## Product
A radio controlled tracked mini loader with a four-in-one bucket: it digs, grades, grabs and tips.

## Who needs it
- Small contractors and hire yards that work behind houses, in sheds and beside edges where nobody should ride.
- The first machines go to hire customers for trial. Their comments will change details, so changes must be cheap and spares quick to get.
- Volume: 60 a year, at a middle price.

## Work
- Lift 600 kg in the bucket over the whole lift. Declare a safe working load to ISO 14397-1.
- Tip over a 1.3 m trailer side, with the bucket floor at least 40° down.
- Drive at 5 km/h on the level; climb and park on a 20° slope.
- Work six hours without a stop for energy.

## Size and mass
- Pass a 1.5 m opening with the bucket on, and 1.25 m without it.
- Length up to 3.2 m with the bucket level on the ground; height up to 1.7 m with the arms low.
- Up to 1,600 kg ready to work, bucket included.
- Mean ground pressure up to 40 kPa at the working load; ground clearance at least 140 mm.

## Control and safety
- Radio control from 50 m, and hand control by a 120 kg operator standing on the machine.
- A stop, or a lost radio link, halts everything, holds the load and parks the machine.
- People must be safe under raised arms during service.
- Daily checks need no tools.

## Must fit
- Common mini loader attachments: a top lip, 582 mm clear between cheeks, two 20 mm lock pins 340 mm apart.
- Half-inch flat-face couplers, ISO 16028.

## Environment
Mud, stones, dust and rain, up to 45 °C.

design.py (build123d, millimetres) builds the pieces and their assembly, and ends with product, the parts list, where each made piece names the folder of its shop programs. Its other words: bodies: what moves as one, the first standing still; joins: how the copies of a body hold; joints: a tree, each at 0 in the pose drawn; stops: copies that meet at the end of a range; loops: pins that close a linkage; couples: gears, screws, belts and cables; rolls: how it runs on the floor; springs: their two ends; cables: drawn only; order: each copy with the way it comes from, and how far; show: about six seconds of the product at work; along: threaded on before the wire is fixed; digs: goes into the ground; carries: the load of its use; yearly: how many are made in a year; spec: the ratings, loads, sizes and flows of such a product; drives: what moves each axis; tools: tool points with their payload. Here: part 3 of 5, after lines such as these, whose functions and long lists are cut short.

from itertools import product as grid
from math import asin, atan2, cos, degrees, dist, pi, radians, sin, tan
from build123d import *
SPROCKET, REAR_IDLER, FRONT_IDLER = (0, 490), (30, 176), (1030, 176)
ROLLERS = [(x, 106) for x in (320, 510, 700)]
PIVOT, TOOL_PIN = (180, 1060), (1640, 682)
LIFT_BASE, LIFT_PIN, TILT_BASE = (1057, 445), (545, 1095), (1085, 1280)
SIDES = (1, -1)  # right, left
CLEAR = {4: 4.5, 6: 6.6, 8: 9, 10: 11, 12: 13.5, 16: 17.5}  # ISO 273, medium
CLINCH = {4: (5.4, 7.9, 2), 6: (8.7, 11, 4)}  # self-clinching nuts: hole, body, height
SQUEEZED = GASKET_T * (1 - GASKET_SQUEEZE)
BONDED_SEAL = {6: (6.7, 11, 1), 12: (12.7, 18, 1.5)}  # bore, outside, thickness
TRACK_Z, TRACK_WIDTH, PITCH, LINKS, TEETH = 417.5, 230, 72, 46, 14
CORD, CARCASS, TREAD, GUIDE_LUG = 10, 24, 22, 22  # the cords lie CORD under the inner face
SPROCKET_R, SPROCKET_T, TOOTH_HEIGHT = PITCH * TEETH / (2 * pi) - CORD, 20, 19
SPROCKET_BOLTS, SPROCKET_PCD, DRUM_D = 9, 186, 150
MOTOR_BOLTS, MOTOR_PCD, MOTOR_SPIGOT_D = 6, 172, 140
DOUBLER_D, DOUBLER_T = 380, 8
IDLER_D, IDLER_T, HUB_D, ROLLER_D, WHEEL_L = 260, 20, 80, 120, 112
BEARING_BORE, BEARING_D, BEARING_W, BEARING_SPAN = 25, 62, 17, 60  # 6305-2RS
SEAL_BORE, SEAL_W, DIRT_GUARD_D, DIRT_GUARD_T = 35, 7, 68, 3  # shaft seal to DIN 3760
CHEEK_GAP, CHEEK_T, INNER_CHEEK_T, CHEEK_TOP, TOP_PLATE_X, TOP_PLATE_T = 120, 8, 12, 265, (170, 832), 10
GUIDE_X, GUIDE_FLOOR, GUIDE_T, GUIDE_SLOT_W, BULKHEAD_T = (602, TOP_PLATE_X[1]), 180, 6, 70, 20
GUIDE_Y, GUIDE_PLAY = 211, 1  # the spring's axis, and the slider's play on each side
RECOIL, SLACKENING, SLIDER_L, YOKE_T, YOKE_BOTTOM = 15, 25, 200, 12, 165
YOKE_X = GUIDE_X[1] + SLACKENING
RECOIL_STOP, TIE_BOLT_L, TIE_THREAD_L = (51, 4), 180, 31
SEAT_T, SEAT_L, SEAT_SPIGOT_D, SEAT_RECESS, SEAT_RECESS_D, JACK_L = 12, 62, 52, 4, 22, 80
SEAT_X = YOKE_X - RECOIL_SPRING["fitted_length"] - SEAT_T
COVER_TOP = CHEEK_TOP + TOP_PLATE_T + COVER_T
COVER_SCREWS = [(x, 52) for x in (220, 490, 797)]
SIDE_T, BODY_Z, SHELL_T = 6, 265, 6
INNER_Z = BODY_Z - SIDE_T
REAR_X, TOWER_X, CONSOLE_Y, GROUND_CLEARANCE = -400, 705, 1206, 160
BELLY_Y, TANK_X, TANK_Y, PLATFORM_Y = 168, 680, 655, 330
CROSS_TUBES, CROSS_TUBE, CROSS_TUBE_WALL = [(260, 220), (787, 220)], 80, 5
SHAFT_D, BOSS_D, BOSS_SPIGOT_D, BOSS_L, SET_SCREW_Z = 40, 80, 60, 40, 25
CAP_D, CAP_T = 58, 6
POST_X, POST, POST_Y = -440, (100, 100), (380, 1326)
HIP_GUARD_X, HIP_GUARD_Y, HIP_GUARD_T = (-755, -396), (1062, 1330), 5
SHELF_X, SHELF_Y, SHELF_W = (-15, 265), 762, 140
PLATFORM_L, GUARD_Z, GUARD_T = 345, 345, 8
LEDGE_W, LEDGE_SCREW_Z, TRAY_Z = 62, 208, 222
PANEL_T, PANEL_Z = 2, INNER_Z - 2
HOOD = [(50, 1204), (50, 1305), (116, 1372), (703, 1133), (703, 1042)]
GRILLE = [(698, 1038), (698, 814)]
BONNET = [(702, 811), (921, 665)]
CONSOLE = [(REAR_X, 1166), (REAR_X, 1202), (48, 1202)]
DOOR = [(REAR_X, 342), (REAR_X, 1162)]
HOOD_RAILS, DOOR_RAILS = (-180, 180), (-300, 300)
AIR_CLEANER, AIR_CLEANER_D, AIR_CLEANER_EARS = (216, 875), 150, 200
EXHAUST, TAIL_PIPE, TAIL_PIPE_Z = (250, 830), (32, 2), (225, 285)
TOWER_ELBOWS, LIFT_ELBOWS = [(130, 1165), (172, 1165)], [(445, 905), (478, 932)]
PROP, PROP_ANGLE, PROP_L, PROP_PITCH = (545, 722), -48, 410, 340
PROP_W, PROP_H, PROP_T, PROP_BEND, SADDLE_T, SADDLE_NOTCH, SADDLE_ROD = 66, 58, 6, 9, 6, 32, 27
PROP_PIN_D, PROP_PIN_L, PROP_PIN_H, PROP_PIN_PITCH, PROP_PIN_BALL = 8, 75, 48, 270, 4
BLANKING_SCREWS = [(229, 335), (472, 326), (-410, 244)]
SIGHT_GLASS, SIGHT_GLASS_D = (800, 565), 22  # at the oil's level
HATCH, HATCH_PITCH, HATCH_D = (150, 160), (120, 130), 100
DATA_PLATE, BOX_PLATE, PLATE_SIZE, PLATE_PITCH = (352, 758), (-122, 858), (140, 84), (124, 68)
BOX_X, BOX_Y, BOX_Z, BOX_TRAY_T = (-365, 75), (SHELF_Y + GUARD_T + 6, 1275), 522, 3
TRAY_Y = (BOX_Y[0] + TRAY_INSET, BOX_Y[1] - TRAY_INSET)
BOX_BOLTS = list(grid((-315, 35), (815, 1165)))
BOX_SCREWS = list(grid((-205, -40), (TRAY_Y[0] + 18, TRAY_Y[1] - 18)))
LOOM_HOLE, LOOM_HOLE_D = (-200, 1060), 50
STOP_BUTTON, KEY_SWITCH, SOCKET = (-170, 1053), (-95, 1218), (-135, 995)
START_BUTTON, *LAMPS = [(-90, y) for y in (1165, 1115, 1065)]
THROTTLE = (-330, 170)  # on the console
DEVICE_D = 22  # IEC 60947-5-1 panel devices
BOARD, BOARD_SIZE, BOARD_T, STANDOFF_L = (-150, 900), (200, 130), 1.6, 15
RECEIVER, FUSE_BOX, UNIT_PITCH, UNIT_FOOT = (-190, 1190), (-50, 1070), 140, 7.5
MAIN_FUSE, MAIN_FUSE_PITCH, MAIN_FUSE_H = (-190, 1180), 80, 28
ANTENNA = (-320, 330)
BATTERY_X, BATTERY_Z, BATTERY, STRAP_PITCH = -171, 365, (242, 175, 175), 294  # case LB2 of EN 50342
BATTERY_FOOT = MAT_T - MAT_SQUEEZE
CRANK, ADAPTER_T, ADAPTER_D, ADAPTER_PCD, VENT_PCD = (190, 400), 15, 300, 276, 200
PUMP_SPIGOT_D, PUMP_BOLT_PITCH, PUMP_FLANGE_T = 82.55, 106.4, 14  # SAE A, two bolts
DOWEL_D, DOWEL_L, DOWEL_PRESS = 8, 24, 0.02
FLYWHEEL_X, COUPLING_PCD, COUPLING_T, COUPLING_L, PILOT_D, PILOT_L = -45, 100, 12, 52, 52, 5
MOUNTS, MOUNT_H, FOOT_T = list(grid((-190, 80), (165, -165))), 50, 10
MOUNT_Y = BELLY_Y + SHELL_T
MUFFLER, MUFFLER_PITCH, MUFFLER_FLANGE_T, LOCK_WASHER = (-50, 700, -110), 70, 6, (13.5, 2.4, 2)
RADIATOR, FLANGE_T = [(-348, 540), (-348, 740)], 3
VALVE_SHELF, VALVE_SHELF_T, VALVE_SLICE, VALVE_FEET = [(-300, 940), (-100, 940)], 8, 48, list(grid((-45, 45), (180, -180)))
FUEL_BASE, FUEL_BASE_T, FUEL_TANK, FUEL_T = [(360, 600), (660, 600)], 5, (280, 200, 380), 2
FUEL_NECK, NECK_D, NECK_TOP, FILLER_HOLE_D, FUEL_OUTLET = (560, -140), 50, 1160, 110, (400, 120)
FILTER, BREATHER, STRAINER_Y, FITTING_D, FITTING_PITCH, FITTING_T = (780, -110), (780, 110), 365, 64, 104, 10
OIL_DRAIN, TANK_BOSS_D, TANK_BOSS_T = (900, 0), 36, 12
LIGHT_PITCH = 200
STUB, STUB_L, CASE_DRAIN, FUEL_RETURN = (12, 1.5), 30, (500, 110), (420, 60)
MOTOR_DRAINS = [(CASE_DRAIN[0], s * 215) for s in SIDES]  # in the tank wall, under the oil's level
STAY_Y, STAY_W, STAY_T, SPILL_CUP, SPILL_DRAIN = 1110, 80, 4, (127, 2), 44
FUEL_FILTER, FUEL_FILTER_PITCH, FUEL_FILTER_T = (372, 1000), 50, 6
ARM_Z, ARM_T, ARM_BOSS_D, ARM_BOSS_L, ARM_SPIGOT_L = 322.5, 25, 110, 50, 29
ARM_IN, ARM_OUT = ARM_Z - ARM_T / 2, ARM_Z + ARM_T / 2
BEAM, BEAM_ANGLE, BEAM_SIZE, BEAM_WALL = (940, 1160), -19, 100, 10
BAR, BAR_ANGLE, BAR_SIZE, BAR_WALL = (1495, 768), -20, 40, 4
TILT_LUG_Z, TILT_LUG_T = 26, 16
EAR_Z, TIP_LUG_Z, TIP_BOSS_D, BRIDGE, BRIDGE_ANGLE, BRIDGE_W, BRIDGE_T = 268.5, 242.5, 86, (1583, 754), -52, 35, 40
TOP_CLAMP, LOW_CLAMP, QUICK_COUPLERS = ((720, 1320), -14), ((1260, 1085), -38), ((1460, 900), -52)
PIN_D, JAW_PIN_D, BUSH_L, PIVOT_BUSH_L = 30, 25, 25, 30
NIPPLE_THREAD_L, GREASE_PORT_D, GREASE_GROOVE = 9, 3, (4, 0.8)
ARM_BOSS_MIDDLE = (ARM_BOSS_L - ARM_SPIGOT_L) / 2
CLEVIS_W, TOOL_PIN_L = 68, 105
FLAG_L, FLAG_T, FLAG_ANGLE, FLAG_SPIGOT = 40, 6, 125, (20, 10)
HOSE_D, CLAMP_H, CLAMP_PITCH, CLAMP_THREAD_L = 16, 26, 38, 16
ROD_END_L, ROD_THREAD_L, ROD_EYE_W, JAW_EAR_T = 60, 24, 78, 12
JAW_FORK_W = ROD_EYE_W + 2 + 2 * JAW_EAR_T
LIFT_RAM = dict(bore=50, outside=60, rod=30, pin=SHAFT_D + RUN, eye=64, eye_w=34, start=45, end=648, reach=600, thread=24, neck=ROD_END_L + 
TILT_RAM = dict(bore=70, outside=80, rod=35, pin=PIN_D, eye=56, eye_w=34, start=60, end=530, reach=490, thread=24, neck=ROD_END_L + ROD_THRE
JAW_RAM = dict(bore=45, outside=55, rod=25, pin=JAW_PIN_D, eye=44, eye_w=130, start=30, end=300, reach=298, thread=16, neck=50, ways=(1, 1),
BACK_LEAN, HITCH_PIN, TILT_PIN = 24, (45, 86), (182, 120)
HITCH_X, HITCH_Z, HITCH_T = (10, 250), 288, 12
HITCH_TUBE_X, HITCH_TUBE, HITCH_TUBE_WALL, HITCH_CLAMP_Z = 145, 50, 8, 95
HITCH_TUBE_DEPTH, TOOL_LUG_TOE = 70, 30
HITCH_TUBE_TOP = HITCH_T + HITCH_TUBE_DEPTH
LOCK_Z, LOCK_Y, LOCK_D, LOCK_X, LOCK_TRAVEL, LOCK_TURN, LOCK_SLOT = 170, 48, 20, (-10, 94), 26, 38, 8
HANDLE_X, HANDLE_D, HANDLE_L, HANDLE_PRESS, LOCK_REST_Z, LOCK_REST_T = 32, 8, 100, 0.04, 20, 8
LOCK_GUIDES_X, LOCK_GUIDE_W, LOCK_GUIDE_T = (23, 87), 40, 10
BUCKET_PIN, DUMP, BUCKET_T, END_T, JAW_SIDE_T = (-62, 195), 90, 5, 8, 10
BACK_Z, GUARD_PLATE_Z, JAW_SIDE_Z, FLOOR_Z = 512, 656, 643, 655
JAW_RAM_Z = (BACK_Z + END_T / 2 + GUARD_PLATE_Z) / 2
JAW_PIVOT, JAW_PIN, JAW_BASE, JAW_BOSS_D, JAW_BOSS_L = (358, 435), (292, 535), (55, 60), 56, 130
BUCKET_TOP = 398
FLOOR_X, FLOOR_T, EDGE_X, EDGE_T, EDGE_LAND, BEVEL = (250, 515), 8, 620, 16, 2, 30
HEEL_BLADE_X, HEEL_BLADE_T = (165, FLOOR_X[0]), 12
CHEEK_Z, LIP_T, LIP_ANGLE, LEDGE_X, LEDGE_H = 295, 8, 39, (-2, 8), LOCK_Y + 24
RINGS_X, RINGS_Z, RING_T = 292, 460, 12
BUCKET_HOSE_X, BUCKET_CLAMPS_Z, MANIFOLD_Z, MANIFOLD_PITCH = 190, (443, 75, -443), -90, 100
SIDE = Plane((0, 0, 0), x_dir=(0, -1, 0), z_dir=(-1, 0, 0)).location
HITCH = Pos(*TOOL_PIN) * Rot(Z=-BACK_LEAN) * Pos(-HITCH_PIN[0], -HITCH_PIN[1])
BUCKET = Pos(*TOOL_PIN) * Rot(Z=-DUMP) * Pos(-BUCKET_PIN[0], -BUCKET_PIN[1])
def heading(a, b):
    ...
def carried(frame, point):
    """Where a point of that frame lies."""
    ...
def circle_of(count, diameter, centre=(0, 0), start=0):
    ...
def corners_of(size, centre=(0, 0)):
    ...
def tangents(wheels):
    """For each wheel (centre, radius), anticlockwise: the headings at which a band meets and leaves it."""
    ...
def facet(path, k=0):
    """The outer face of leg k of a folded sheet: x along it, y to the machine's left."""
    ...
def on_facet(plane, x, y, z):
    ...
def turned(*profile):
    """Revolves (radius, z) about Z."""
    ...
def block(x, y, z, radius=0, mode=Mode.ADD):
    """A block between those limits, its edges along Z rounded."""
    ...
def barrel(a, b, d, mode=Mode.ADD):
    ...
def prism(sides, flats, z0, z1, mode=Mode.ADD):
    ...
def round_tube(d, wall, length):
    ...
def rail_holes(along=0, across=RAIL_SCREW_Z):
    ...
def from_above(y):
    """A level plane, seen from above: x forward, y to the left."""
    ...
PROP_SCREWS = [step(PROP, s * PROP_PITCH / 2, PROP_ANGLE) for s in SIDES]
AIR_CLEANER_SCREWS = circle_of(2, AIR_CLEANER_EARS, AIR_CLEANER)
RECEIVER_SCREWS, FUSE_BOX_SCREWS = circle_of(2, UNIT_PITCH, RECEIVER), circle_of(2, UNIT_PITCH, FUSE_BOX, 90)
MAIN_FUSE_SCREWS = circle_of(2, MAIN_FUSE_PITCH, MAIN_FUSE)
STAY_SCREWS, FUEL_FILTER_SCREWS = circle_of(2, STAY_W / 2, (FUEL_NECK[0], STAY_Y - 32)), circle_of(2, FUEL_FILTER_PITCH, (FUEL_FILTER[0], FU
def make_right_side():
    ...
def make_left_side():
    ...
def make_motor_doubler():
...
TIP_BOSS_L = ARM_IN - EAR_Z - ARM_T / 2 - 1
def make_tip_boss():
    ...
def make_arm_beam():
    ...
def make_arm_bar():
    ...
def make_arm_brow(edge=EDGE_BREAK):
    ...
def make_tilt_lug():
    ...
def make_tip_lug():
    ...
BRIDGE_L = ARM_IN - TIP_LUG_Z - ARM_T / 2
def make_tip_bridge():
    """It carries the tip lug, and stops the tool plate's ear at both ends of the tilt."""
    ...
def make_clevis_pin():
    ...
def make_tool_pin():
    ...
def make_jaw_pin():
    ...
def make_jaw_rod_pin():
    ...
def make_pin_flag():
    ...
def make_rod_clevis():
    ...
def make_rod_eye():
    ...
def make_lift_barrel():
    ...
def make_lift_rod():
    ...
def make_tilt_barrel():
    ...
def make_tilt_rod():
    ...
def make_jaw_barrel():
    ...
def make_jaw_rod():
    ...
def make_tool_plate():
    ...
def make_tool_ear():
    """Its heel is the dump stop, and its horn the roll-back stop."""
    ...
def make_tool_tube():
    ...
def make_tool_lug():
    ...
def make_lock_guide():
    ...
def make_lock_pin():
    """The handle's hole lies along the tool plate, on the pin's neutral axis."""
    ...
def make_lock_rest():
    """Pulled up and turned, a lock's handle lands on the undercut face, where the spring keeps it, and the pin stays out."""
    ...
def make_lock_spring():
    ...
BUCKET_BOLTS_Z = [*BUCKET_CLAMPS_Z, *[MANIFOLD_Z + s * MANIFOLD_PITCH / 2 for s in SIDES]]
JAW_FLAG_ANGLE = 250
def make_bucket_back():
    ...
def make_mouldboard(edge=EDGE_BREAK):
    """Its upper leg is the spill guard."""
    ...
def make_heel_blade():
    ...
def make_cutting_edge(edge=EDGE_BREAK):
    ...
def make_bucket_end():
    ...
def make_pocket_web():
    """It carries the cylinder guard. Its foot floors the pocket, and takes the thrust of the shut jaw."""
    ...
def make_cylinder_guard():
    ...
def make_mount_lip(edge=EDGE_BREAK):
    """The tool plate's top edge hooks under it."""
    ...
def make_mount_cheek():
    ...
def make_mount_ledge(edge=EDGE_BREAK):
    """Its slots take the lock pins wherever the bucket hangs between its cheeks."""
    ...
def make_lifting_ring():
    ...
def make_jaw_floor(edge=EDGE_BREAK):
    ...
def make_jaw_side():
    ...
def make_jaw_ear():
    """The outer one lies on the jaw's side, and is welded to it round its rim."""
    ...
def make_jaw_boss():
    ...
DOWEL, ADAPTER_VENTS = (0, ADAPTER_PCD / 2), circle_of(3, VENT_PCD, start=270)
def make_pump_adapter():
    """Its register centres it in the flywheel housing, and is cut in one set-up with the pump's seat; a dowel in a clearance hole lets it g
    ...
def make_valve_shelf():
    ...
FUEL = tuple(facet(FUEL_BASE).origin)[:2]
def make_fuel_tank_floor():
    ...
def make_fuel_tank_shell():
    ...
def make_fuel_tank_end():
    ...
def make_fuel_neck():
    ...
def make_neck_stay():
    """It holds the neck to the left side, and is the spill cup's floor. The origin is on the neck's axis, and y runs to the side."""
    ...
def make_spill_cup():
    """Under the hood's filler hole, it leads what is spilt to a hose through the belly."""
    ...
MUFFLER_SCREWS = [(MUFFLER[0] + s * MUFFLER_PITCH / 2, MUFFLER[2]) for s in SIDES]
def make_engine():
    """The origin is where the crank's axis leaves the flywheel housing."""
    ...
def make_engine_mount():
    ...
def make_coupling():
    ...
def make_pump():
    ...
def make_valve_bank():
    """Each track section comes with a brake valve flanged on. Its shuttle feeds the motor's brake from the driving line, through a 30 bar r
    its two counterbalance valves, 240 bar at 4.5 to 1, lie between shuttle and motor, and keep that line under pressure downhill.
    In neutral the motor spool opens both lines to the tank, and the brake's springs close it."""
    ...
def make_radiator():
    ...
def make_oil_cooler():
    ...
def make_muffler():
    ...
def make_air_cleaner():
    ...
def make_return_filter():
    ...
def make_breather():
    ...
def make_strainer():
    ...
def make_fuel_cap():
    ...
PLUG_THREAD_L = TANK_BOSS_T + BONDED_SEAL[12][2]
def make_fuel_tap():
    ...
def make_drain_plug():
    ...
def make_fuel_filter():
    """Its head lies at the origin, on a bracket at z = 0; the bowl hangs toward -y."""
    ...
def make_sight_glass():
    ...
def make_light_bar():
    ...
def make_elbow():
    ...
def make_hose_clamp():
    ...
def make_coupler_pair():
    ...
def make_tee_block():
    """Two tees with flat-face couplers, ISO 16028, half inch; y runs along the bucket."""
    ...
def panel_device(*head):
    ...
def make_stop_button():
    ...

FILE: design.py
def make_key_switch():
    with BuildPart() as switch:
        add(panel_device((17, 0), (17, 12, 3), (0, 12)))
        block((-12, 12), (-2, 2), (11, 34))
    return switch.part


def make_lamp():
    return panel_device((14.5, 0), (14.5, 5), (11, 5), (11, 13, 6), (0, 13))


def make_throttle():
    return panel_device((15, 0), (15, 6), (13, 6), (12, 26, 3), (0, 26))


def make_socket():
    return panel_device((17, 0), (17, 14, 3), (0, 14))


def make_antenna():
    return panel_device((26, 0), (24, 14, 6), (0, 14))


def make_grommet():
    """Once the loom is in, it is filled with sealing compound."""
    r, grip = LOOM_HOLE_D / 2, SIDE_T + BOX_TRAY_T
    with BuildPart() as grommet:
        turned((r - 4, -3), (r + 3, -3), (r + 3, 0), (r, 0), (r, grip), (r + 3, grip), (r + 3, grip + 3), (r - 4, grip + 3))
    return grommet.part


def make_battery():
    length, height, width = BATTERY
    with BuildPart() as battery:
        block((-length / 2, length / 2), (0, height), (-width / 2, width / 2))
        fillet(battery.edges(), 4)
        for s in SIDES:
            barrel((s * 90, height - 1, 40), (s * 90, height + 18, 40), 18)
    return battery.part


def flanged_case(length, width, height, pitch=UNIT_PITCH):
    with BuildPart() as case:
        block((-pitch / 2 - 8, pitch / 2 + 8), (-12, 12), (0, UNIT_FOOT), 6)
        block((-length / 2, length / 2), (-width / 2, width / 2), (0, height), 8)
        for x, y in circle_of(2, pitch):
            barrel((x, y, 0), (x, y, UNIT_FOOT), CLEAR[4], Mode.SUBTRACT)
    return case.part


def make_receiver():
    return flanged_case(120, 90, 45)


def make_fuse_box():
    return flanged_case(120, 80, 60)


def make_main_fuse():
    return flanged_case(64, 30, MAIN_FUSE_H, MAIN_FUSE_PITCH)


# ================================================================ standard parts
HEX = {6: (10, 4), 8: (13, 5.3), 10: (16, 6.4), 12: (18, 7.5), 16: (24, 10), 20: (30, 12.5)}  # ISO 4017: across flats, head


def shank(d, length):
    turned((0, -length), (d / 2 - 0.5, -length), (d / 2, 0.5 - length), (d / 2, 0), (0, 0))


def make_bolt(d, length):
    with BuildPart() as bolt:
        shank(d, length)
        prism(6, HEX[d][0], 0, HEX[d][1])
    return bolt.part


def make_button_screw(d, length):
    head, height = {4: (7.6, 2.2), 6: (10.5, 3.3), 8: (14, 4.4)}[d]  # ISO 7380
    with BuildPart() as screw:
        shank(d, length)
        turned((0, 0), (head / 2, 0), (head / 2, height * 0.2), (head * 0.38, height * 0.68), (head * 0.2, height), (0, height))
        prism(6, d * 0.62, height * 0.4, height, Mode.SUBTRACT)
    return screw.part


def make_thumb_screw():
    with BuildPart() as screw:
        shank(8, 12)
        turned((0, 0), (8, 0), (8, 12), (15, 12, 0.6), (15, 18, 0.6), (0, 18))
    return screw.part


def make_set_screw():
    with BuildPart() as screw:
        shank(10, 20)
        prism(6, 5, -6, 0, Mode.SUBTRACT)
    return screw.part


def make_nut(d, flats, height):
    with BuildPart() as nut:
        prism(6, flats, 0, height)
        barrel((0, 0, 0), (0, 0, height), d, Mode.SUBTRACT)
    return nut.part


def make_clinch_nut(d):
    hole, body, height = CLINCH[d]
    with BuildPart() as nut:
        turned((d / 2, -0.9), (hole / 2, -0.9), (hole / 2, 0), (body / 2, 0), (body / 2, height), (d / 2, height))
    return nut.part


def make_bonded_seal(d):
    bore, outside, t = BONDED_SEAL[d]
    return round_tube(outside, (outside - bore) / 2, t)


def make_lock_washer():
    return round_tube(*LOCK_WASHER)


def make_grease_nipple():
    with BuildPart() as nipple:
        shank(6, 5.5)
        prism(6, 7, 0, 3)
        turned((0, 3), (2.4, 3), (2.4, 6), (3.25, 7.5, 1), (2.2, 10), (0, 10))
    return nipple.part


def make_inner_ring():
    return round_tube(36.6, 5.8, BEARING_W)


def make_outer_ring():
    return round_tube(BEARING_D, 12.45, BEARING_W)


def make_wheel_seal():
    lip, case = SEAL_BORE / 2, BEARING_D / 2
    with BuildPart() as seal:
        turned((case - 2, 0), (case, 0), (case, SEAL_W), (lip, SEAL_W), (lip, 1.5), (lip + 3, 1.5), (lip + 3, SEAL_W - 2), (case - 2, SEAL_W - 2))
    return seal.part


def make_standoff():
    return round_tube(7.1, 1.55, STANDOFF_L)


def make_dowel(d, length):
    with BuildPart() as dowel:
        turned((0, 0), (d / 2 - 0.5, 0), (d / 2, 0.8), (d / 2, length - 0.8), (d / 2 - 0.5, length), (0, length))
    return dowel.part


def make_prop_pin():
    """Its sprung ball stands 0.8 proud, behind the prop's far leg."""
    with BuildPart() as bar:
        shank(PROP_PIN_D, PROP_PIN_L)
        turned((0, 0), (6, 0), (6, 6), (9, 8), (9, 11, 1), (0, 11))
        with Locations((0, (PROP_PIN_D - PROP_PIN_BALL) / 2 + 0.8, -PROP_W - 1.5)):
            Sphere(PROP_PIN_BALL / 2)
    return bar.part

# ================================================================ places
def at(point, z=0, turn=0, frame=Location()):
    return SIDE * frame * Pos(*point, z) * Rot(Z=turn)


def out(point, z, turn=0, frame=Location()):
    """Its Z points away from the machine's middle."""
    return at(point, z, turn, frame) * Rot(X=180 * (z < 0))


def into(point, z, turn=0, frame=Location()):
    return out(point, z, turn, frame) * Rot(X=180)


def up(x, y, z, frame=Location()):
    return SIDE * frame * Pos(x, y, z) * from_above(0).location


def ahead(x, y, z, frame=Location()):
    """Its Z points forward and its Y up."""
    return SIDE * frame * Pos(x, y, z) * Rot(Y=90)


def upon(plane, point=(0, 0), z=0):
    return SIDE * plane.location * Pos(*point, z)


def on_eye(ram):
    """From the middle of a cylinder's eye to the seat of its grease nipple."""
    return Rot(Z=ram["nipple"]) * Pos(ram["eye"] / 2, 0) * Rot(Y=90)


def rails_under(plane, t, alongs=(0,)):
    """Places for the rails under a cover, right and left."""
    return [[upon(plane, (along, -s * INNER_Z), -t) * Rot(Z=180 * (s < 0)) for along in alongs] for s in SIDES]


# cover, what lies on the rails, where the rails lie along it
COVERS = {"Hood": (facet(HOOD, 2), PANEL_T, HOOD_RAILS), "Grille": (facet(GRILLE), PANEL_T + FLANGE_T, (0,)), "Bonnet": (facet(BONNET), PANEL_T, (0,)),
          "Console": (facet(CONSOLE, 1), PANEL_T, (0,)), "Radiator": (facet(RADIATOR), FLANGE_T, (0,))}
TRAYS = {"Valve shelf": (facet(VALVE_SHELF), VALVE_SHELF_T), "Fuel tank": (facet(FUEL_BASE), FUEL_BASE_T)}
ON_LEDGES = [*TRAYS.values(), (facet(DOOR), PANEL_T, DOOR_RAILS)]
RAILS_A_SIDE, LEDGES_A_SIDE = 6, 4
WHEELS = [(name, centre, s) for s in SIDES for name, centre in (("rear idler", REAR_IDLER), ("front idler", FRONT_IDLER), *[(f"roller {k}", c) for k, c in enumerate(ROLLERS, 1)])]
WHEEL_ENDS = [at(centre, s * TRACK_Z) * Rot(X=180 * (end < 0)) for _, centre, s in WHEELS for end in SIDES]
CHEEK_MID, INNER_CHEEK_MID = (CHEEK_GAP + CHEEK_T) / 2, (CHEEK_GAP + INNER_CHEEK_T) / 2
AXLE_GRIPS = [CHEEK_T if end == s or centre == FRONT_IDLER else INNER_CHEEK_T for _, centre, s in WHEELS for end in SIDES]
SPROCKET_TURN = tangents([(c, r + CORD) for c, r in TRACK_WHEELS])[0][0] - 90
LIFT_TURN, JAW_TURN = heading(LIFT_BASE, LIFT_PIN), heading(JAW_BASE, JAW_PIN)
TILT_ROD_PIN = carried(HITCH, TILT_PIN)
TILT_TURN = heading(TILT_BASE, TILT_ROD_PIN)
SHAFT_ENDS = [out(centre, s * end) for centre, end in ((PIVOT, PIVOT_END), (LIFT_BASE, BASE_END)) for s in SIDES]
BOSSES = [out(centre, s * BODY_Z, turn) for s in SIDES for centre, turn in ((PIVOT, 0), (LIFT_BASE, 180))]
CLEVIS_PINS = [*[out(LIFT_PIN, s * (ARM_Z + CLEVIS_W / 2), LIFT_TURN + 180) for s in SIDES], out(TILT_BASE, -CLEVIS_W / 2, TILT_FLAG_ANGLE), out(TILT_ROD_PIN, CLEVIS_W / 2, TILT_TURN + 180)]
TOOL_PINS = [out(TOOL_PIN, s * ARM_OUT, FLAG_ANGLE) for s in SIDES]
JAW_PINS = [out(centre, s * (GUARD_PLATE_Z + END_T / 2), turn, BUCKET) for centre, turn in ((JAW_PIVOT, JAW_FLAG_ANGLE), (JAW_BASE, 0)) for s in SIDES]
JAW_ROD_PINS = [out(JAW_PIN, s * (JAW_RAM_Z + JAW_FORK_W / 2), heading(JAW_PIN, JAW_PIVOT), BUCKET) for s in SIDES]
FLAGS = CLEVIS_PINS + TOOL_PINS + JAW_PINS + JAW_ROD_PINS
LIFT_BARRELS = [at(LIFT_BASE, s * ARM_Z, LIFT_TURN) for s in SIDES]
JAW_BARRELS, JAW_RODS = ([at(centre, s * JAW_RAM_Z, JAW_TURN, BUCKET) * Rot(X=180) for s in SIDES] for centre in (JAW_BASE, JAW_PIN))
NIPPLES = [*[p * Pos(Z=-length) * Rot(X=180) for pins, length in ((CLEVIS_PINS, CLEVIS_W), (TOOL_PINS, TOOL_PIN_L)) for p in pins],
           *[ahead(PIVOT[0] + ARM_BOSS_D / 2, PIVOT[1], s * (ARM_OUT + ARM_BOSS_MIDDLE)) for s in SIDES], *[ahead(JAW_PIVOT[0] + JAW_BOSS_D / 2, JAW_PIVOT[1], s * JAW_RAM_Z, BUCKET) for s in SIDES],
           *[p * on_eye(LIFT_RAM) for p in LIFT_BARRELS], *[p * on_eye(JAW_RAM) for p in JAW_BARRELS + JAW_RODS]]
ELBOWS = [(point, turn, s) for s in SIDES for points, turn in ((TOWER_ELBOWS, 90), (LIFT_ELBOWS, PROP_ANGLE)) for point in points]
CLAMPS = [*[into(point, s * ARM_IN, turn) for (point, turn), s in ((TOP_CLAMP, 1), (LOW_CLAMP, 1), (TOP_CLAMP, -1))],
          *[up(BUCKET_HOSE_X, BUCKET_TOP, z, BUCKET) * Rot(Z=90) for z in BUCKET_CLAMPS_Z]]
HITCH_CLAMP = up(HITCH_TUBE_X, HITCH_TUBE_TOP, HITCH_CLAMP_Z, HITCH)
COUPLERS = into(QUICK_COUPLERS[0], ARM_IN, QUICK_COUPLERS[1])
TEE_BLOCK = up(BUCKET_HOSE_X, BUCKET_TOP, MANIFOLD_Z, BUCKET)
FITTINGS = [up(FILTER[0], TANK_Y, FILTER[1]), up(BREATHER[0], TANK_Y, BREATHER[1]), upon(facet(TANK_WALL), on_facet(facet(TANK_WALL), TANK_X, STRAINER_Y, 0))]
TANK_SCREWS = [*[place * Pos(*p, SQUEEZED + FITTING_T) for place in FITTINGS for p in fitting_holes(0, 0)], *[upon(DECK, p, SQUEEZED + SHELL_T) for p in corners_of(HATCH_PITCH)]]
TANK_BOSSES = [up(OIL_DRAIN[0], BELLY_Y, OIL_DRAIN[1]), up(FUEL_OUTLET[0], FUEL[1] - FUEL_BASE_T, FUEL_OUTLET[1])]
ON_SEAL, UNDER_SEAL = Pos(Z=BONDED_SEAL[6][2]), Pos(Z=-BONDED_SEAL[12][2])
DEVICES = [*[out(p, BOX_Z) for p in (STOP_BUTTON, KEY_SWITCH, START_BUTTON, *LAMPS, SOCKET)], *[out(p, -BOX_Z) for p in (STOP_BUTTON, KEY_SWITCH)]]
AERIAL, THROTTLE_KNOB = up(ANTENNA[0], BOX_Y[1], ANTENNA[1]), up(THROTTLE[0], CONSOLE[1][1], THROTTLE[1])
PROPS = [out(PROP, s * BODY_Z, PROP_ANGLE) for s in SIDES]
PROP_PINS = [p * Pos(k * PROP_PIN_PITCH / 2, PROP_W / 2, PROP_PIN_H) * Rot(X=-90) for p in PROPS for k in SIDES]
THUMB_SCREWS = [*[upon(facet(HOOD, 2), p) for p in HOOD_HOLES], *[upon(facet(DOOR), p) for p in DOOR_HOLES], *[out(p, s * (BODY_Z + PROP_T)) for s in SIDES for p in PROP_SCREWS]]
STAY = up(FUEL_NECK[0], STAY_Y, FUEL_NECK[1])
STUBS = [ahead(TANK_X - SHELL_T - STUB_L, *CASE_DRAIN), up(FUEL_RETURN[0], FUEL[1] + FUEL_TANK[1], FUEL_RETURN[1]), STAY * Pos(0, SPILL_DRAIN, -STAY_T - STUB_L),
         *[ahead(TANK_X - SHELL_T - STUB_L, *drain) for drain in MOTOR_DRAINS]]
ADAPTER, FLYWHEEL = ahead(*CRANK, 0), ahead(CRANK[0] + FLYWHEEL_X, CRANK[1], 0)
PLATES = [at(DATA_PLATE, BODY_Z), at(BOX_PLATE, BOX_Z)]
LIGHT = facet(HOOD, 3)


def copies(piece, places):
    return [place * piece for place in places]


def both(piece, place):
    """One copy on the right, one on the left."""
    return [place(s) * piece for s in SIDES]


if __name__ == "__main__":
    m8, m10, m12, m6_button, m8_button, m4_button = make_bolt(8, 16), make_bolt(10, 25), make_bolt(12, 30), make_button_screw(6, 12), make_button_screw(8, 16), make_button_screw(4, 10)
    m6, m6_short_button = make_bolt(6, 10), make_button_screw(6, 10)
    assembly = Compound(children=[
        at((0, 0), INNER_Z + SIDE_T / 2) * make_right_side(),  # Right side-1
        at((0, 0), -INNER_Z - SIDE_T / 2) * make_left_side(),  # Left side-1
        *both(make_motor_doubler(), lambda s: into(SPROCKET, s * INNER_Z)),  # Motor doubler
        out(EXHAUST, -TAIL_PIPE_Z[0]) * make_tail_pipe(),  # Tail pipe-1
        SIDE * make_belly(),  # Belly-1
        *copies(make_tank_boss(), TANK_BOSSES),  # Tank boss
        SIDE * make_tank_top(),  # Tank top-1
        upon(facet(TANK_WALL)) * make_tank_wall(),  # Tank wall-1
        *copies(make_hose_stub(), STUBS),  # Hose stub
        SIDE * make_nose_guard(),  # Nose guard-1
        *copies(make_cross_tube(), [at(centre) for centre in CROSS_TUBES]),  # Cross tube
        *copies(make_shaft_sleeve(), [at(centre, -INNER_Z) for centre in (LIFT_BASE, PIVOT)]),  # Shaft sleeve
        *copies(make_shaft_boss(), BOSSES),  # Shaft boss
        *both(make_post(), lambda s: up(POST_X, sum(POST_Y) / 2, s * (BODY_Z + POST[1] / 2))),  # Post
        *both(make_hip_guard(), lambda s: at((sum(HIP_GUARD_X) / 2, sum(HIP_GUARD_Y) / 2), s * (BODY_Z + POST[1] + HIP_GUARD_T / 2))),  # Hip guard
        *both(make_shelf(), lambda s: up(sum(SHELF_X) / 2, SHELF_Y + GUARD_T / 2, s * BODY_Z) * Rot(Z=180 * (s > 0))),  # Shelf
        up(REAR_X, PLATFORM_Y, 0) * make_platform(),  # Platform-1
        *copies(make_cover_rail(), [p for k in (0, 1) for cover in COVERS.values() for p in rails_under(*cover)[k]]),  # Cover rail
        *copies(make_ledge(), [p for k in (0, 1) for tray in ON_LEDGES for p in rails_under(*tray)[k]]),  # Ledge
        *both(make_inner_cheek(), lambda s: at((0, 0), s * (TRACK_Z - INNER_CHEEK_MID))),  # Inner cheek
        *both(make_frame_cheek(), lambda s: at((0, 0), s * (TRACK_Z + CHEEK_MID))),  # Frame cheek
        *both(make_frame_top(), lambda s: up(0, CHEEK_TOP + TOP_PLATE_T / 2, s * TRACK_Z) * Rot(X=180 * (s > 0))),  # Frame top
        *both(make_yoke_guide(), lambda s: up(sum(GUIDE_X) / 2, GUIDE_FLOOR, s * TRACK_Z)),  # Yoke guide
        *both(make_jack_plate(), lambda s: ahead(GUIDE_X[0], GUIDE_Y, s * TRACK_Z)),  # Jack plate
        *both(make_bolt(20, JACK_L), lambda s: ahead(SEAT_X + SEAT_RECESS - JACK_L, GUIDE_Y, s * TRACK_Z) * Rot(X=180)),  # Jack screw
        *both(make_nut(20, 30, 10), lambda s: ahead(GUIDE_X[0], GUIDE_Y, s * TRACK_Z) * Rot(X=180)),  # Jack lock nut
        *both(make_spring_seat(), lambda s: ahead(SEAT_X, GUIDE_Y, s * TRACK_Z)),  # Spring seat
        *both(make_recoil_spring(), lambda s: ahead(SEAT_X + SEAT_T, GUIDE_Y, s * TRACK_Z)),  # Recoil spring
        *both(make_bolt(16, TIE_BOLT_L), lambda s: ahead(YOKE_X + YOKE_T, GUIDE_Y, s * TRACK_Z)),  # Tie bolt, thread lock
        *both(make_yoke_slider(), lambda s: ahead(YOKE_X - SLIDER_L / 2, GUIDE_Y, s * TRACK_Z)),  # Yoke slider
        *both(make_yoke_plate(), lambda s: ahead(YOKE_X, GUIDE_Y, s * TRACK_Z)),  # Yoke plate
        *both(make_recoil_stop(), lambda s: ahead(YOKE_X, GUIDE_Y, s * TRACK_Z) * Rot(X=180)),  # Recoil stop
        *copies(make_yoke_arm(), [at((0, 0), s * (TRACK_Z + k * CHEEK_MID)) for s in SIDES for k in (-1, 1)]),  # Yoke arm
        *copies(make_idler_hub(), [at(c, s * TRACK_Z) for name, c, s in WHEELS if "idler" in name]),  # Idler hub
        *copies(make_idler_disc(), [at(c, s * TRACK_Z) for name, c, s in WHEELS if "idler" in name]),  # Idler disc
        *copies(make_roller(), [at(c, s * TRACK_Z) for name, c, s in WHEELS if "roller" in name]),  # Roller
        *copies(make_axle(), [at(c, s * TRACK_Z) for _, c, s in WHEELS]),  # Axle
        *copies(make_inner_ring(), [p * Pos(Z=BEARING_SPAN / 2) for p in WHEEL_ENDS]),  # Bearing inner ring
        *copies(make_outer_ring(), [p * Pos(Z=BEARING_SPAN / 2) for p in WHEEL_ENDS]),  # Bearing outer ring
        *copies(make_wheel_seal(), [p * Pos(Z=WHEEL_L / 2 - 1 - SEAL_W) for p in WHEEL_ENDS]),  # Wheel seal
        *copies(make_dirt_guard(), [p * Pos(Z=BEARING_SPAN / 2 + BEARING_W) for p in WHEEL_ENDS]),  # Dirt guard
        *copies(m12, [p * Pos(Z=CHEEK_GAP / 2 + grip) for p, grip in zip(WHEEL_ENDS, AXLE_GRIPS)]),  # Axle bolt, thread lock
        *both(make_motor_case(), lambda s: at(SPROCKET, s * BODY_Z) * Rot(Y=180 * (s < 0))),  # Track motor case
        *copies(m12, [into(p, s * (INNER_Z - DOUBLER_T)) for s in SIDES for p in circle_of(MOTOR_BOLTS, MOTOR_PCD, SPROCKET)]),  # Motor bolt, thread lock
        *both(make_motor_hub(), lambda s: out(SPROCKET, s * BODY_Z, SPROCKET_TURN)),  # Track motor hub
        *both(make_sprocket(), lambda s: at(SPROCKET, s * TRACK_Z, SPROCKET_TURN)),  # Sprocket
        *copies(make_bolt(12, 40), [out(p, s * (TRACK_Z + SPROCKET_T / 2)) for s in SIDES for p in circle_of(SPROCKET_BOLTS, SPROCKET_PCD, SPROCKET, SPROCKET_TURN)]),  # Sprocket bolt, thread lock
        *both(make_track(), lambda s: at((0, 0), s * TRACK_Z)),  # Track
        at((0, 0), TRACK_Z) * make_right_track_cover(),  # Right track cover-1
        at((0, 0), -TRACK_Z) * make_left_track_cover(),  # Left track cover-1
        *copies(make_bolt(8, 12), [up(x, COVER_TOP, s * (TRACK_Z + z)) for s in SIDES for x, z in COVER_SCREWS]),  # Track cover bolt, thread lock
        *copies(make_engine_mount(), [up(x, MOUNT_Y, z) for x, z in MOUNTS]),  # Engine mount
        *copies(m10, [up(x, y, z) * Rot(X=flip) for y, flip in ((BELLY_Y, 180), (MOUNT_Y + MOUNT_H + FOOT_T, 0)) for x, z in MOUNTS]),  # Mount bolt, thread lock
        at(CRANK) * make_engine(),  # Engine-1
        FLYWHEEL * make_coupling(),  # Coupling-1
        *copies(m10, [FLYWHEEL * Pos(*p, COUPLING_T) for p in circle_of(3, COUPLING_PCD, start=90)]),  # Coupling bolt, thread lock
        ADAPTER * Pos(*DOWEL, -DOWEL_L / 2) * make_dowel(DOWEL_D, DOWEL_L),  # Adapter dowel-1
        ADAPTER * make_pump_adapter(),  # Pump adapter-1
        *copies(make_bolt(10, 30), [ADAPTER * Pos(*p, ADAPTER_T) for p in circle_of(6, ADAPTER_PCD)]),  # Adapter bolt, thread lock
        ADAPTER * Pos(Z=ADAPTER_T) * make_pump(),  # Pump-1
        *copies(m10, [ADAPTER * Pos(*p, ADAPTER_T + PUMP_FLANGE_T) for p in circle_of(2, PUMP_BOLT_PITCH)]),  # Pump bolt, thread lock
        at(MUFFLER[:2], MUFFLER[2]) * make_muffler(),  # Muffler-1
        *copies(make_lock_washer(), [up(x, MUFFLER[1] + MUFFLER_FLANGE_T, z) for x, z in MUFFLER_SCREWS]),  # Lock washer
        *copies(m8, [up(x, MUFFLER[1] + MUFFLER_FLANGE_T + LOCK_WASHER[2], z) for x, z in MUFFLER_SCREWS]),  # Muffler bolt
        at(AIR_CLEANER, BODY_Z) * make_air_cleaner(),  # Air cleaner-1
        *copies(make_bolt(6, 12), [at(p, BODY_Z + SHELL_T) for p in AIR_CLEANER_SCREWS]),  # Air cleaner bolt, thread lock
        upon(facet(RADIATOR)) * make_radiator(),  # Radiator-1
        *copies(m8, [upon(facet(RADIATOR), p) for p in rail_holes()]),  # Radiator bolt, thread lock
        upon(facet(GRILLE), z=-PANEL_T) * make_oil_cooler(),  # Oil cooler-1
        *copies(make_fitting_gasket(), FITTINGS),  # Fitting gasket
        FITTINGS[0] * Pos(Z=SQUEEZED) * make_return_filter(),  # Return filter-1
        FITTINGS[1] * Pos(Z=SQUEEZED) * make_breather(),  # Filler breather-1
        FITTINGS[2] * Pos(Z=SQUEEZED) * make_strainer(),  # Suction strainer-1
        *copies(make_bonded_seal(6), TANK_SCREWS),  # Bonded seal
        *copies(make_bolt(6, 20), [p * ON_SEAL for p in TANK_SCREWS[:6]]),  # Tank fitting bolt, thread lock
        upon(DECK) * make_hatch_gasket(),  # Hatch gasket-1
        upon(DECK, z=SQUEEZED) * make_tank_hatch(),  # Tank hatch-1
        *copies(make_button_screw(6, 16), [p * ON_SEAL for p in TANK_SCREWS[6:]]),  # Hatch screw, thread lock
        upon(facet(FUEL_BASE)) * make_fuel_tank_floor(),  # Fuel tank floor-1
        at(FUEL) * make_fuel_tank_shell(),  # Fuel tank shell-1
        *both(make_fuel_tank_end(), lambda s: at(FUEL, s * (FUEL_TANK[2] + FUEL_T) / 2)),  # Fuel tank end
        up(FUEL_NECK[0], FUEL[1] + FUEL_TANK[1], FUEL_NECK[1]) * make_fuel_neck(),  # Fuel neck-1
        STAY * make_neck_stay(),  # Neck stay-1
        STAY * make_spill_cup(),  # Spill cup-1
        *copies(make_bolt(8, 10), [into(p, STAY_T - INNER_Z) for p in STAY_SCREWS]),  # Stay bolt, thread lock
        up(FUEL_NECK[0], NECK_TOP, FUEL_NECK[1]) * make_fuel_cap(),  # Fuel cap-1
        at(FUEL_FILTER, INNER_Z) * Rot(Y=180) * make_fuel_filter(),  # Fuel filter-1
        *copies(make_bolt(8, 12), [into(p, INNER_Z - FUEL_FILTER_T) for p in FUEL_FILTER_SCREWS]),  # Filter bolt, thread lock
        out(SIGHT_GLASS, -BODY_Z) * make_sight_glass(),  # Sight glass-1
        *copies(make_bonded_seal(12), [p * UNDER_SEAL for p in TANK_BOSSES]),  # Plug seal
        TANK_BOSSES[0] * UNDER_SEAL * make_drain_plug(),  # Drain plug-1
        TANK_BOSSES[1] * UNDER_SEAL * make_fuel_tap(),  # Fuel tap-1
        upon(facet(VALVE_SHELF)) * make_valve_shelf(),  # Valve shelf-1
        *copies(m8, [upon(plane, p) for plane, _ in TRAYS.values() for p in rail_holes(across=LEDGE_SCREW_Z)]),  # Ledge bolt, thread lock
        at(VALVE) * make_valve_bank(),  # Valve bank-1
        *copies(make_bolt(8, 20), [upon(facet(VALVE_SHELF), p, 10) for p in VALVE_FEET]),  # Valve bolt, thread lock
        *copies(make_elbow(), [out(p, s * BODY_Z, turn) for p, turn, s in ELBOWS]),  # Bulkhead elbow
        *copies(make_nut(18, 24, 7), [into(p, s * INNER_Z) for p, _, s in ELBOWS]),  # Bulkhead nut
        *copies(make_service_prop(), PROPS),  # Service prop
        *copies(make_prop_saddle(), [p * Pos(k * (PROP_L - SADDLE_T) / 2) * Plane.YZ.location for p in PROPS for k in SIDES]),  # Prop saddle
        *copies(make_prop_pin(), PROP_PINS),  # Prop pin
        *copies(make_button_screw(8, 10), [out(p, s * BODY_Z) for s in SIDES for p in BLANKING_SCREWS]),  # Blanking screw, thread lock
        *both(make_box_gasket(), lambda s: out((sum(BOX_X) / 2, sum(BOX_Y) / 2), s * BODY_Z)),  # Box gasket
        SIDE * make_control_tray(),  # Control tray-1
        SIDE * make_battery_tray(),  # Battery tray-1
        *copies(make_clinch_nut(6), [*[into(p, s * (BOX_Z - PANEL_T - BOX_TRAY_T)) for s in SIDES for p in BOX_SCREWS], *[up(x, TRAY_Y[0], -z) * Rot(X=180) for x, z in STRAP_SCREWS]]),  # Tray nut
        *copies(m6, [out(p, s * BOX_BACK) for s in SIDES for p in BOX_BOLTS]),  # Tray bolt, thread lock
        *both(make_grommet(), lambda s: out(LOOM_HOLE, s * INNER_Z)),  # Grommet
        *copies(make_standoff(), [at(p, BODY_Z) for p in BOARD_SCREWS]),  # Standoff
        at(BOARD, BODY_Z + STANDOFF_L) * make_driver_board(),  # Driver board-1
        *copies(m4_button, [at(p, BODY_Z + STANDOFF_L + BOARD_T) for p in BOARD_SCREWS]),  # Board screw, thread lock
        at(RECEIVER, BOX_BACK) * make_receiver(),  # Radio receiver-1
        at(FUSE_BOX, BOX_BACK, 90) * make_fuse_box(),  # Fuse and relay box-1
        out(MAIN_FUSE, -BOX_BACK) * make_main_fuse(),  # Main fuse-1
        *copies(make_button_screw(4, 16), [out(p, s * (BOX_BACK + UNIT_FOOT)) for s, points in zip(SIDES, (RECEIVER_SCREWS + FUSE_BOX_SCREWS, MAIN_FUSE_SCREWS)) for p in points]),  # Unit screw, nylon patch
        up(BATTERY_X, BOX_FLOOR, -BATTERY_Z) * make_battery_mat(),  # Battery mat-1
        at((BATTERY_X, BOX_FLOOR + BATTERY_FOOT), -BATTERY_Z) * make_battery(),  # Battery-1
        at((BATTERY_X, BOX_FLOOR), -BATTERY_Z) * make_battery_strap(),  # Battery strap-1
        *copies(m6_short_button, [up(x, BOX_FLOOR + PANEL_T, -z) for x, z in STRAP_SCREWS]),  # Strap screw, thread lock
        SIDE * make_control_box(),  # Control box-1
        SIDE * make_battery_box(),  # Battery box-1
        *both(make_box_floor(), lambda s: up(0, BOX_Y[0] + PANEL_T / 2, 0) * Rot(X=180 * (s < 0))),  # Box floor
        up(0, BOX_Y[1] - PANEL_T / 2, 0) * make_control_box_roof(),  # Control box roof-1
        up(0, BOX_Y[1] - PANEL_T / 2, 0) * Rot(X=180) * make_battery_box_roof(),  # Battery box roof-1
        *copies(m6_short_button, [out(p, s * BOX_Z) for s in SIDES for p in BOX_SCREWS]),  # Box screw, thread lock
        *copies(make_stop_button(), [DEVICES[0], DEVICES[6]]),  # Emergency stop button
        DEVICES[1] * make_key_switch(),  # Key switch-1
        DEVICES[2] * make_lamp(),  # Start button-1
        *copies(make_lamp(), DEVICES[3:5]),  # Pilot lamp
        DEVICES[5] * make_socket(),  # Service socket-1
        DEVICES[7] * make_key_switch(),  # Battery isolator-1
        AERIAL * make_antenna(),  # Antenna-1
        THROTTLE_KNOB * make_throttle(),  # Throttle knob-1
        *copies(make_nut(DEVICE_D, 27, 6), [p * Pos(Z=-PANEL_T) * Rot(X=180) for p in (*DEVICES, AERIAL, THROTTLE_KNOB)]),  # Panel nut
        *copies(make_data_plate(), PLATES),  # Data plate
        *copies(make_clinch_nut(4), [into(p, BOX_Z - PANEL_T) for p in corners_of(PLATE_PITCH, BOX_PLATE)]),  # Plate nut
        *copies(make_button_screw(4, 8), [place * Pos(*p, PANEL_T) for place in PLATES for p in corners_of(PLATE_PITCH)]),  # Plate screw, thread lock

        SIDE * make_hood(),  # Hood-1
        upon(LIGHT) * make_light_bar(),  # Light bar-1
        *copies(m6_button, [upon(LIGHT, (0, s * LIGHT_PITCH / 2), -PANEL_T) * Rot(X=180) for s in SIDES]),  # Light screw, thread lock
        upon(facet(GRILLE)) * make_grille(),  # Grille-1
        upon(facet(BONNET)) * make_bonnet(),  # Bonnet-1
        SIDE * make_console(),  # Console-1
        upon(facet(DOOR)) * make_rear_door(),  # Rear door-1
        *copies(m8_button, [upon(COVERS[name][0], p) for name in ("Grille", "Bonnet", "Console") for p in rail_holes()]),  # Cover screw, thread lock
        *copies(make_thumb_screw(), THUMB_SCREWS),  # Thumb screw, nylon patch
        at(PIVOT) * make_pivot_shaft(),  # Pivot shaft-1
        at(LIFT_BASE) * make_cylinder_shaft(),  # Cylinder shaft-1
        *copies(make_set_screw(), [p * Pos(BOSS_D / 2, 0, SET_SCREW_Z) * Rot(Y=90) for p in BOSSES]),  # Shaft set screw, thread lock
        *copies(make_shaft_cap(), SHAFT_ENDS),  # Shaft cap
        *copies(m12, [p * Pos(Z=CAP_T) for p in SHAFT_ENDS]),  # Cap bolt, thread lock
        at((0, 0), ARM_Z) * make_right_arm(),  # Right arm-1
        at((0, 0), -ARM_Z) * make_left_arm(),  # Left arm-1
        *both(make_arm_boss(), lambda s: out(PIVOT, s * ARM_OUT)),  # Arm boss
        *copies(make_pivot_bush(), [at(PIVOT, s * (ARM_OUT + z)) for s in SIDES for z in (PIVOT_BUSH_L / 2 - ARM_SPIGOT_L, ARM_BOSS_L - PIVOT_BUSH_L / 2)]),  # Pivot bush
        at(BEAM, 0, BEAM_ANGLE) * make_arm_beam(),  # Arm beam-1
        at(BAR, 0, BAR_ANGLE) * make_arm_bar(),  # Arm bar-1
        SIDE * make_arm_brow(),  # Arm brow-1
        *both(make_tilt_lug(), lambda s: at((0, 0), s * TILT_LUG_Z)),  # Tilt lug
        *both(make_tip_boss(), lambda s: at(TOOL_PIN, s * (ARM_IN - TIP_BOSS_L / 2))),  # Tip boss
        *both(make_tip_bridge(), lambda s: at(BRIDGE, s * (ARM_IN - BRIDGE_L / 2), BRIDGE_ANGLE)),  # Tip bridge
        *both(make_tip_lug(), lambda s: at((0, 0), s * TIP_LUG_Z)),  # Tip lug
        *copies(make_pin_bush(), [*[at(LIFT_PIN, s * ARM_Z) for s in SIDES], *[at(TOOL_PIN, s * EAR_Z) for s in SIDES], at(TILT_ROD_PIN)]),  # Pin bush
        *copies(make_hose_clamp(), [*CLAMPS, HITCH_CLAMP]),  # Hose clamp
        COUPLERS * make_coupler_pair(),  # Quick couplers-1
        TEE_BLOCK * make_tee_block(),  # Tee block-1
        *copies(make_bolt(8, 40), [p * Pos(Z=CLAMP_H) for p in (*CLAMPS, COUPLERS, *[TEE_BLOCK * Pos(Y=s * MANIFOLD_PITCH / 2) for s in SIDES], HITCH_CLAMP)]),  # Clamp bolt, thread lock
        *copies(make_lift_barrel(), LIFT_BARRELS),  # Lift cylinder barrel
        *both(make_lift_rod(), lambda s: out(LIFT_PIN, s * ARM_Z, LIFT_TURN)),  # Lift cylinder rod
        at(TILT_BASE, 0, TILT_TURN) * make_tilt_barrel(),  # Tilt cylinder barrel-1
        at(TILT_ROD_PIN, 0, TILT_TURN) * make_tilt_rod(),  # Tilt cylinder rod-1
        *copies(make_jaw_barrel(), JAW_BARRELS),  # Jaw cylinder barrel
        *copies(make_jaw_rod(), JAW_RODS),  # Jaw cylinder rod
        *copies(make_rod_clevis(), [*[out(LIFT_PIN, s * ARM_Z, LIFT_TURN) for s in SIDES], at(TILT_ROD_PIN, 0, TILT_TURN)]),  # Rod clevis
        *copies(make_rod_eye(), JAW_RODS),  # Rod eye
        *copies(make_clevis_pin(), CLEVIS_PINS),  # Clevis pin
        *copies(make_tool_pin(), TOOL_PINS),  # Tool pin
        *copies(make_jaw_pin(), JAW_PINS),  # Jaw pin
        *copies(make_jaw_rod_pin(), JAW_ROD_PINS),  # Jaw rod pin
        *copies(make_pin_flag(), FLAGS),  # Pin flag
        *copies(m8, [p * Pos(FLAG_L, 0, FLAG_T) for p in FLAGS]),  # Flag bolt, thread lock
        *copies(make_grease_nipple(), NIPPLES),  # Grease nipple
        up(0, 0, 0, HITCH) * make_tool_plate(),  # Tool plate-1
        *both(make_tool_ear(), lambda s: at((0, 0), s * EAR_Z, 0, HITCH)),  # Tool ear
        at((HITCH_TUBE_X, HITCH_T + HITCH_TUBE_DEPTH / 2), 0, 0, HITCH) * make_tool_tube(),  # Tool tube-1
        SIDE * HITCH * make_tool_lug(),  # Tool lug-1
        *copies(make_lock_guide(), [ahead(x, 0, s * LOCK_Z, HITCH) for s in SIDES for x in LOCK_GUIDES_X]),  # Lock guide
        *both(make_lock_rest(), lambda s: at((0, 0), s * (LOCK_Z + LOCK_REST_Z), 0, HITCH)),  # Lock rest
        *both(make_lock_pin(), lambda s: ahead(0, LOCK_Y, s * LOCK_Z, HITCH)),  # Lock pin
        *both(make_dowel(HANDLE_D, HANDLE_L), lambda s: at((HANDLE_X, LOCK_Y), s * LOCK_Z - HANDLE_L / 2, 0, HITCH)),  # Lock handle
        *both(make_lock_spring(), lambda s: ahead(HANDLE_X + HANDLE_D / 2, LOCK_Y, s * LOCK_Z, HITCH)),  # Lock spring
        SIDE * BUCKET * make_bucket_back(),  # Bucket back-1
        *copies(make_nut(8, 14, 6.5), [up(BUCKET_HOSE_X, BUCKET_TOP - BUCKET_T, z, BUCKET) * Rot(X=180) for z in BUCKET_BOLTS_Z]),  # Weld nut
        SIDE * BUCKET * make_mouldboard(),  # Mouldboard-1
        up(HEEL_BLADE_X[0], 0, 0, BUCKET) * make_heel_blade(),  # Heel blade-1
        *both(make_bucket_end(), lambda s: at((0, 0), s * (BACK_Z + END_T / 2), 0, BUCKET)),  # Bucket end
        *both(make_pocket_web(), lambda s: at((0, 0), s * JAW_RAM_Z, 0, BUCKET)),  # Pocket web
        *both(make_cylinder_guard(), lambda s: at((0, 0), s * GUARD_PLATE_Z, 0, BUCKET)),  # Cylinder guard
        SIDE * HITCH * make_mount_lip(),  # Mount lip-1
        *both(make_mount_cheek(), lambda s: at((0, 0), s * CHEEK_Z, 0, HITCH)),  # Mount cheek
        ahead(sum(LEDGE_X) / 2, 0, 0, HITCH) * make_mount_ledge(),  # Mount ledge-1
        *both(make_lifting_ring(), lambda s: ahead(RINGS_X, 0, s * RINGS_Z, HITCH)),  # Lifting ring
        up(0, 0, 0, BUCKET) * make_jaw_floor(),  # Jaw floor-1
        up(FLOOR_X[1], 0, 0, BUCKET) * make_cutting_edge(),  # Cutting edge-1
        *both(make_jaw_side(), lambda s: at((0, 0), s * JAW_SIDE_Z, 0, BUCKET)),  # Jaw side
        *copies(make_jaw_ear(), [at((0, 0), s * (JAW_RAM_Z + k * (JAW_FORK_W - JAW_EAR_T) / 2), 0, BUCKET) for s in SIDES for k in (-1, 1)]),  # Jaw ear
        *both(make_jaw_boss(), lambda s: at(JAW_PIVOT, s * JAW_RAM_Z, 0, BUCKET)),  # Jaw boss
        *copies(make_jaw_bush(), [at(JAW_PIVOT, s * JAW_RAM_Z + k * (JAW_BOSS_L - BUSH_L) / 2, 0, BUCKET) for s in SIDES for k in SIDES]),  # Jaw bush
    ])


# ================================================================ product
def world(x, y, z=0, frame=Location()):
    return [round(v, 3) for v in (SIDE * frame * Pos(x, y, z)).position]


def toward(x, y, z=0, frame=Location()):
    return [round(v, 5) for v in (SIDE * frame * Pos(x, y, z)).position - (SIDE * frame).position]


def titled(name):
    """Screws go in with thread lock; but the jacks have lock nuts, the hot muffler has lock washers, and plastic cases and thumb screws have a nylon patch."""
    others = {"Jack screw": "", "Muffler bolt": "", "Unit screw": ", nylon patch", "Thumb screw": ", nylon patch"}
    return name + others.get(name, ", thread lock" * name.endswith(("bolt", "screw")))


def n(name, *numbers):
    """The names of those copies."""
    return [f"{titled(name)}-{k}" for k in numbers or (1,)]


def span(name, first, last):
    return n(name, *range(first, last + 1))


def made(material, finish, *names):
    return {name: {"folder": name.lower().replace(" ", "_"), "material": material, "finish": finish} for name in names}


def standard(size, *names):
    return {titled(name): {"bought": size} for name in names}


def unit(bought, finish, material, grams, threads=()):
    return {"bought": bought, "finish": finish, "material": material, "grams": grams, **({"threads": list(threads)} if threads else {})}


def thread(d, start, end, pitch=None, male=False):
    return {"male": male, "d": d, "pitch": pitch or {6: 1, 8: 1.25, 10: 1.5, 12: 1.75}[d], "from": list(start), "to": list(end)}


S355, S235, DC01, WEAR = "structural steel S355", "mild steel S235", "steel DC01", "wear steel 450 HB"
WHITE, BLACK, GREY, ZINC = "#f2f0e8 paint", "#1b1d22 paint", "#3a3f47 paint", "zinc steel"
MOTOR = "hydraulic hub motor 315 cm3, 240 bar, with case drain and spring-applied brake 1200 N m, released by 15 bar at its own port"
LIFT, TILT, JAW = (f"hydraulic cylinder, bore {r['bore']}, rod {r['rod']}, stroke {s}, 240 bar" for r, s in ((LIFT_RAM, 450), (TILT_RAM, 275), (JAW_RAM, 145)))
BEARING = f"sealed ball bearing 6305-2RS, {BEARING_BORE} x {BEARING_D} x {BEARING_W}"
PANEL_THREAD = [thread(DEVICE_D, (0, 0, 0), (0, 0, -18), 1.5, True)]
PLUG_THREAD = [thread(12, (0, 0, 0), (0, 0, PLUG_THREAD_L), 1.25, True)]


def rod_thread(ram, male=True):
    return [thread(ram["thread"], (-ram["neck"], 0, 0), (ROD_THREAD_L - 2 * male - ram["neck"], 0, 0), 1.5, male)]


def eye_thread(ram):
    return [thread(6, *[carried(on_eye(ram), (0, 0, -depth)) for depth in (0, NIPPLE_THREAD_L)])]


PIECES = {
    **made(S355, WHITE, "Right side", "Left side", "Shaft boss", "Right arm", "Left arm", "Arm boss", "Arm beam", "Arm bar", "Tilt lug", "Tip boss", "Tip bridge", "Tip lug",
           "Cross tube"),
    **made(S235, WHITE, "Belly", "Tank top", "Tank wall"),
    **made(S355, WHITE, "Nose guard"),
    **made(S235, WHITE, "Shaft sleeve", "Post", "Hip guard", "Shelf", "Platform", "Cover rail", "Ledge",
           "Tank hatch", "Right track cover", "Left track cover", "Arm brow"),
    **made(S355, BLACK, "Frame cheek", "Frame top", "Yoke guide", "Jack plate", "Yoke slider", "Yoke plate", "Yoke arm", "Idler hub", "Idler disc", "Tool plate", "Tool ear", "Tool tube", "Tool lug", "Lock guide", "Bucket end",
           "Pocket web", "Cylinder guard", "Mount cheek", "Mount ledge", "Lifting ring", "Jaw side", "Jaw ear", "Jaw boss", "Bucket back"),
    **made(S235, BLACK, "Mouldboard"),
    **made(S355, BLACK, "Mount lip"),
    **made(S235, BLACK, "Pin flag", "Shaft cap", "Pump adapter", "Valve shelf", "Fuel neck", "Fuel tank floor"),
    **made(DC01, BLACK, "Hood", "Grille", "Bonnet", "Console", "Rear door", "Control tray", "Battery tray", "Control box", "Battery box", "Battery strap", "Data plate",
           "Fuel tank shell", "Fuel tank end"),
    **made(WEAR, BLACK, "Sprocket", "Heel blade", "Cutting edge", "Jaw floor"),
    **made("steel C45", BLACK, "Roller"),
    **made("steel C45", ZINC, "Axle", "Dirt guard", "Spring seat"),
    **made("alloy steel 42CrMo4", ZINC, "Lock pin"),
    **made("alloy steel 42CrMo4", "steel", "Clevis pin", "Tool pin", "Jaw pin", "Jaw rod pin"),
    **made("hardened shaft steel", "chrome", "Pivot shaft", "Cylinder shaft"),
    **made("phosphor bronze", "bronze", "Pivot bush", "Jaw bush"),
    **made("case-hardening steel 16MnCr5", "steel", "Pin bush"),
    **made("spring steel", BLACK, "Recoil spring"),
    **made("stainless steel 304", "stainless steel", "Lock spring"),
    **made("rubber NBR", "black rubber", "Hatch gasket", "Battery mat", "Fitting gasket"),
    **made("FR4", "green plastic", "Driver board"),
    **made(S355, WHITE, "Motor doubler"),
    **made(S235, WHITE, "Tank boss", "Tail pipe"),
    **made(S355, BLACK, "Recoil stop", "Lock rest", "Service prop"),
    **made(S235, BLACK, "Prop saddle", "Neck stay", "Spill cup", "Hose stub"),
    **made(DC01, BLACK, "Box floor", "Control box roof", "Battery box roof"),
    **made(S355, BLACK, "Inner cheek"),
    **standard("ISO4017 M6x10", "Tray bolt"),
    **standard("ISO4017 M6x12", "Air cleaner bolt"),
    **standard("ISO4017 M6x20", "Tank fitting bolt"),
    **standard("ISO4017 M8x16", "Muffler bolt", "Radiator bolt", "Ledge bolt", "Flag bolt"),
    **standard("ISO4017 M8x20", "Valve bolt"),
    **standard("ISO4017 M10x25", "Mount bolt", "Coupling bolt", "Pump bolt"),
    **standard("ISO4017 M10x30", "Adapter bolt"),
    **standard("ISO4017 M12x30", "Axle bolt", "Motor bolt", "Cap bolt"),
    **standard("ISO4017 M12x40", "Sprocket bolt"),
    **standard("ISO4017 M8x10", "Stay bolt"),
    **standard("ISO4017 M8x12", "Track cover bolt", "Filter bolt"),
    **standard("ISO4017 M8x40", "Clamp bolt"),
    **standard(f"ISO4017 M16x{TIE_BOLT_L}", "Tie bolt"),
    **standard(f"ISO4017 M20x{JACK_L}", "Jack screw"),
    **standard("ISO4035 M20", "Jack lock nut"),
    **standard("ISO7380 M4x8", "Plate screw"),
    **standard("ISO7380 M4x10", "Board screw"),
    **standard("ISO7380 M4x16", "Unit screw"),
    **standard("ISO7380 M6x10", "Strap screw", "Box screw"),
    **standard("ISO7380 M6x12", "Light screw"),
    **standard("ISO7380 M6x16", "Hatch screw"),
    **standard("CLINCH M4", "Plate nut"),
    **standard("CLINCH M6", "Tray nut"),
    **standard("ISO7380 M8x10", "Blanking screw"),
    **standard("ISO7380 M8x16", "Cover screw"),
    **standard("ISO4026 M10x20", "Shaft set screw"),
    **standard(f"ISO2338 {HANDLE_D}x{HANDLE_L}", "Lock handle"),
    **standard(f"ISO2338 {DOWEL_D}x{DOWEL_L}", "Adapter dowel"),
    **standard(f"STANDOFF M4x{STANDOFF_L}", "Standoff"),
    "Bearing inner ring": unit(BEARING, "steel", "bearing steel 100Cr6", 75),
    "Bearing outer ring": unit(BEARING, "steel", "bearing steel 100Cr6", 155),
    "Wheel seal": unit(f"shaft seal {SEAL_BORE} x {BEARING_D} x {SEAL_W} with dust lip, DIN 3760 AS", "black rubber", "rubber NBR", 20),
    "Track": unit(f"rubber track {TRACK_WIDTH} x {PITCH} x {LINKS}, steel cords and cores", "black rubber", "rubber NR", 47000),
    "Track motor case": unit(MOTOR, BLACK, "cast iron", 15000, [thread(12, (*p, 0), (*p, 26)) for p in circle_of(MOTOR_BOLTS, MOTOR_PCD)]),
    "Track motor hub": unit(MOTOR, BLACK, "cast iron", 8000, [thread(12, (*p, HUB_FLANGE[1]), (*p, HUB_FLANGE[0])) for p in circle_of(SPROCKET_BOLTS, SPROCKET_PCD)]),
    "Lift cylinder barrel": unit(LIFT, GREY, "steel", 5600, eye_thread(LIFT_RAM)),
    "Lift cylinder rod": unit(LIFT, "chrome", "steel", 3300, rod_thread(LIFT_RAM)),
    "Tilt cylinder barrel": unit(TILT, GREY, "steel", 7400),
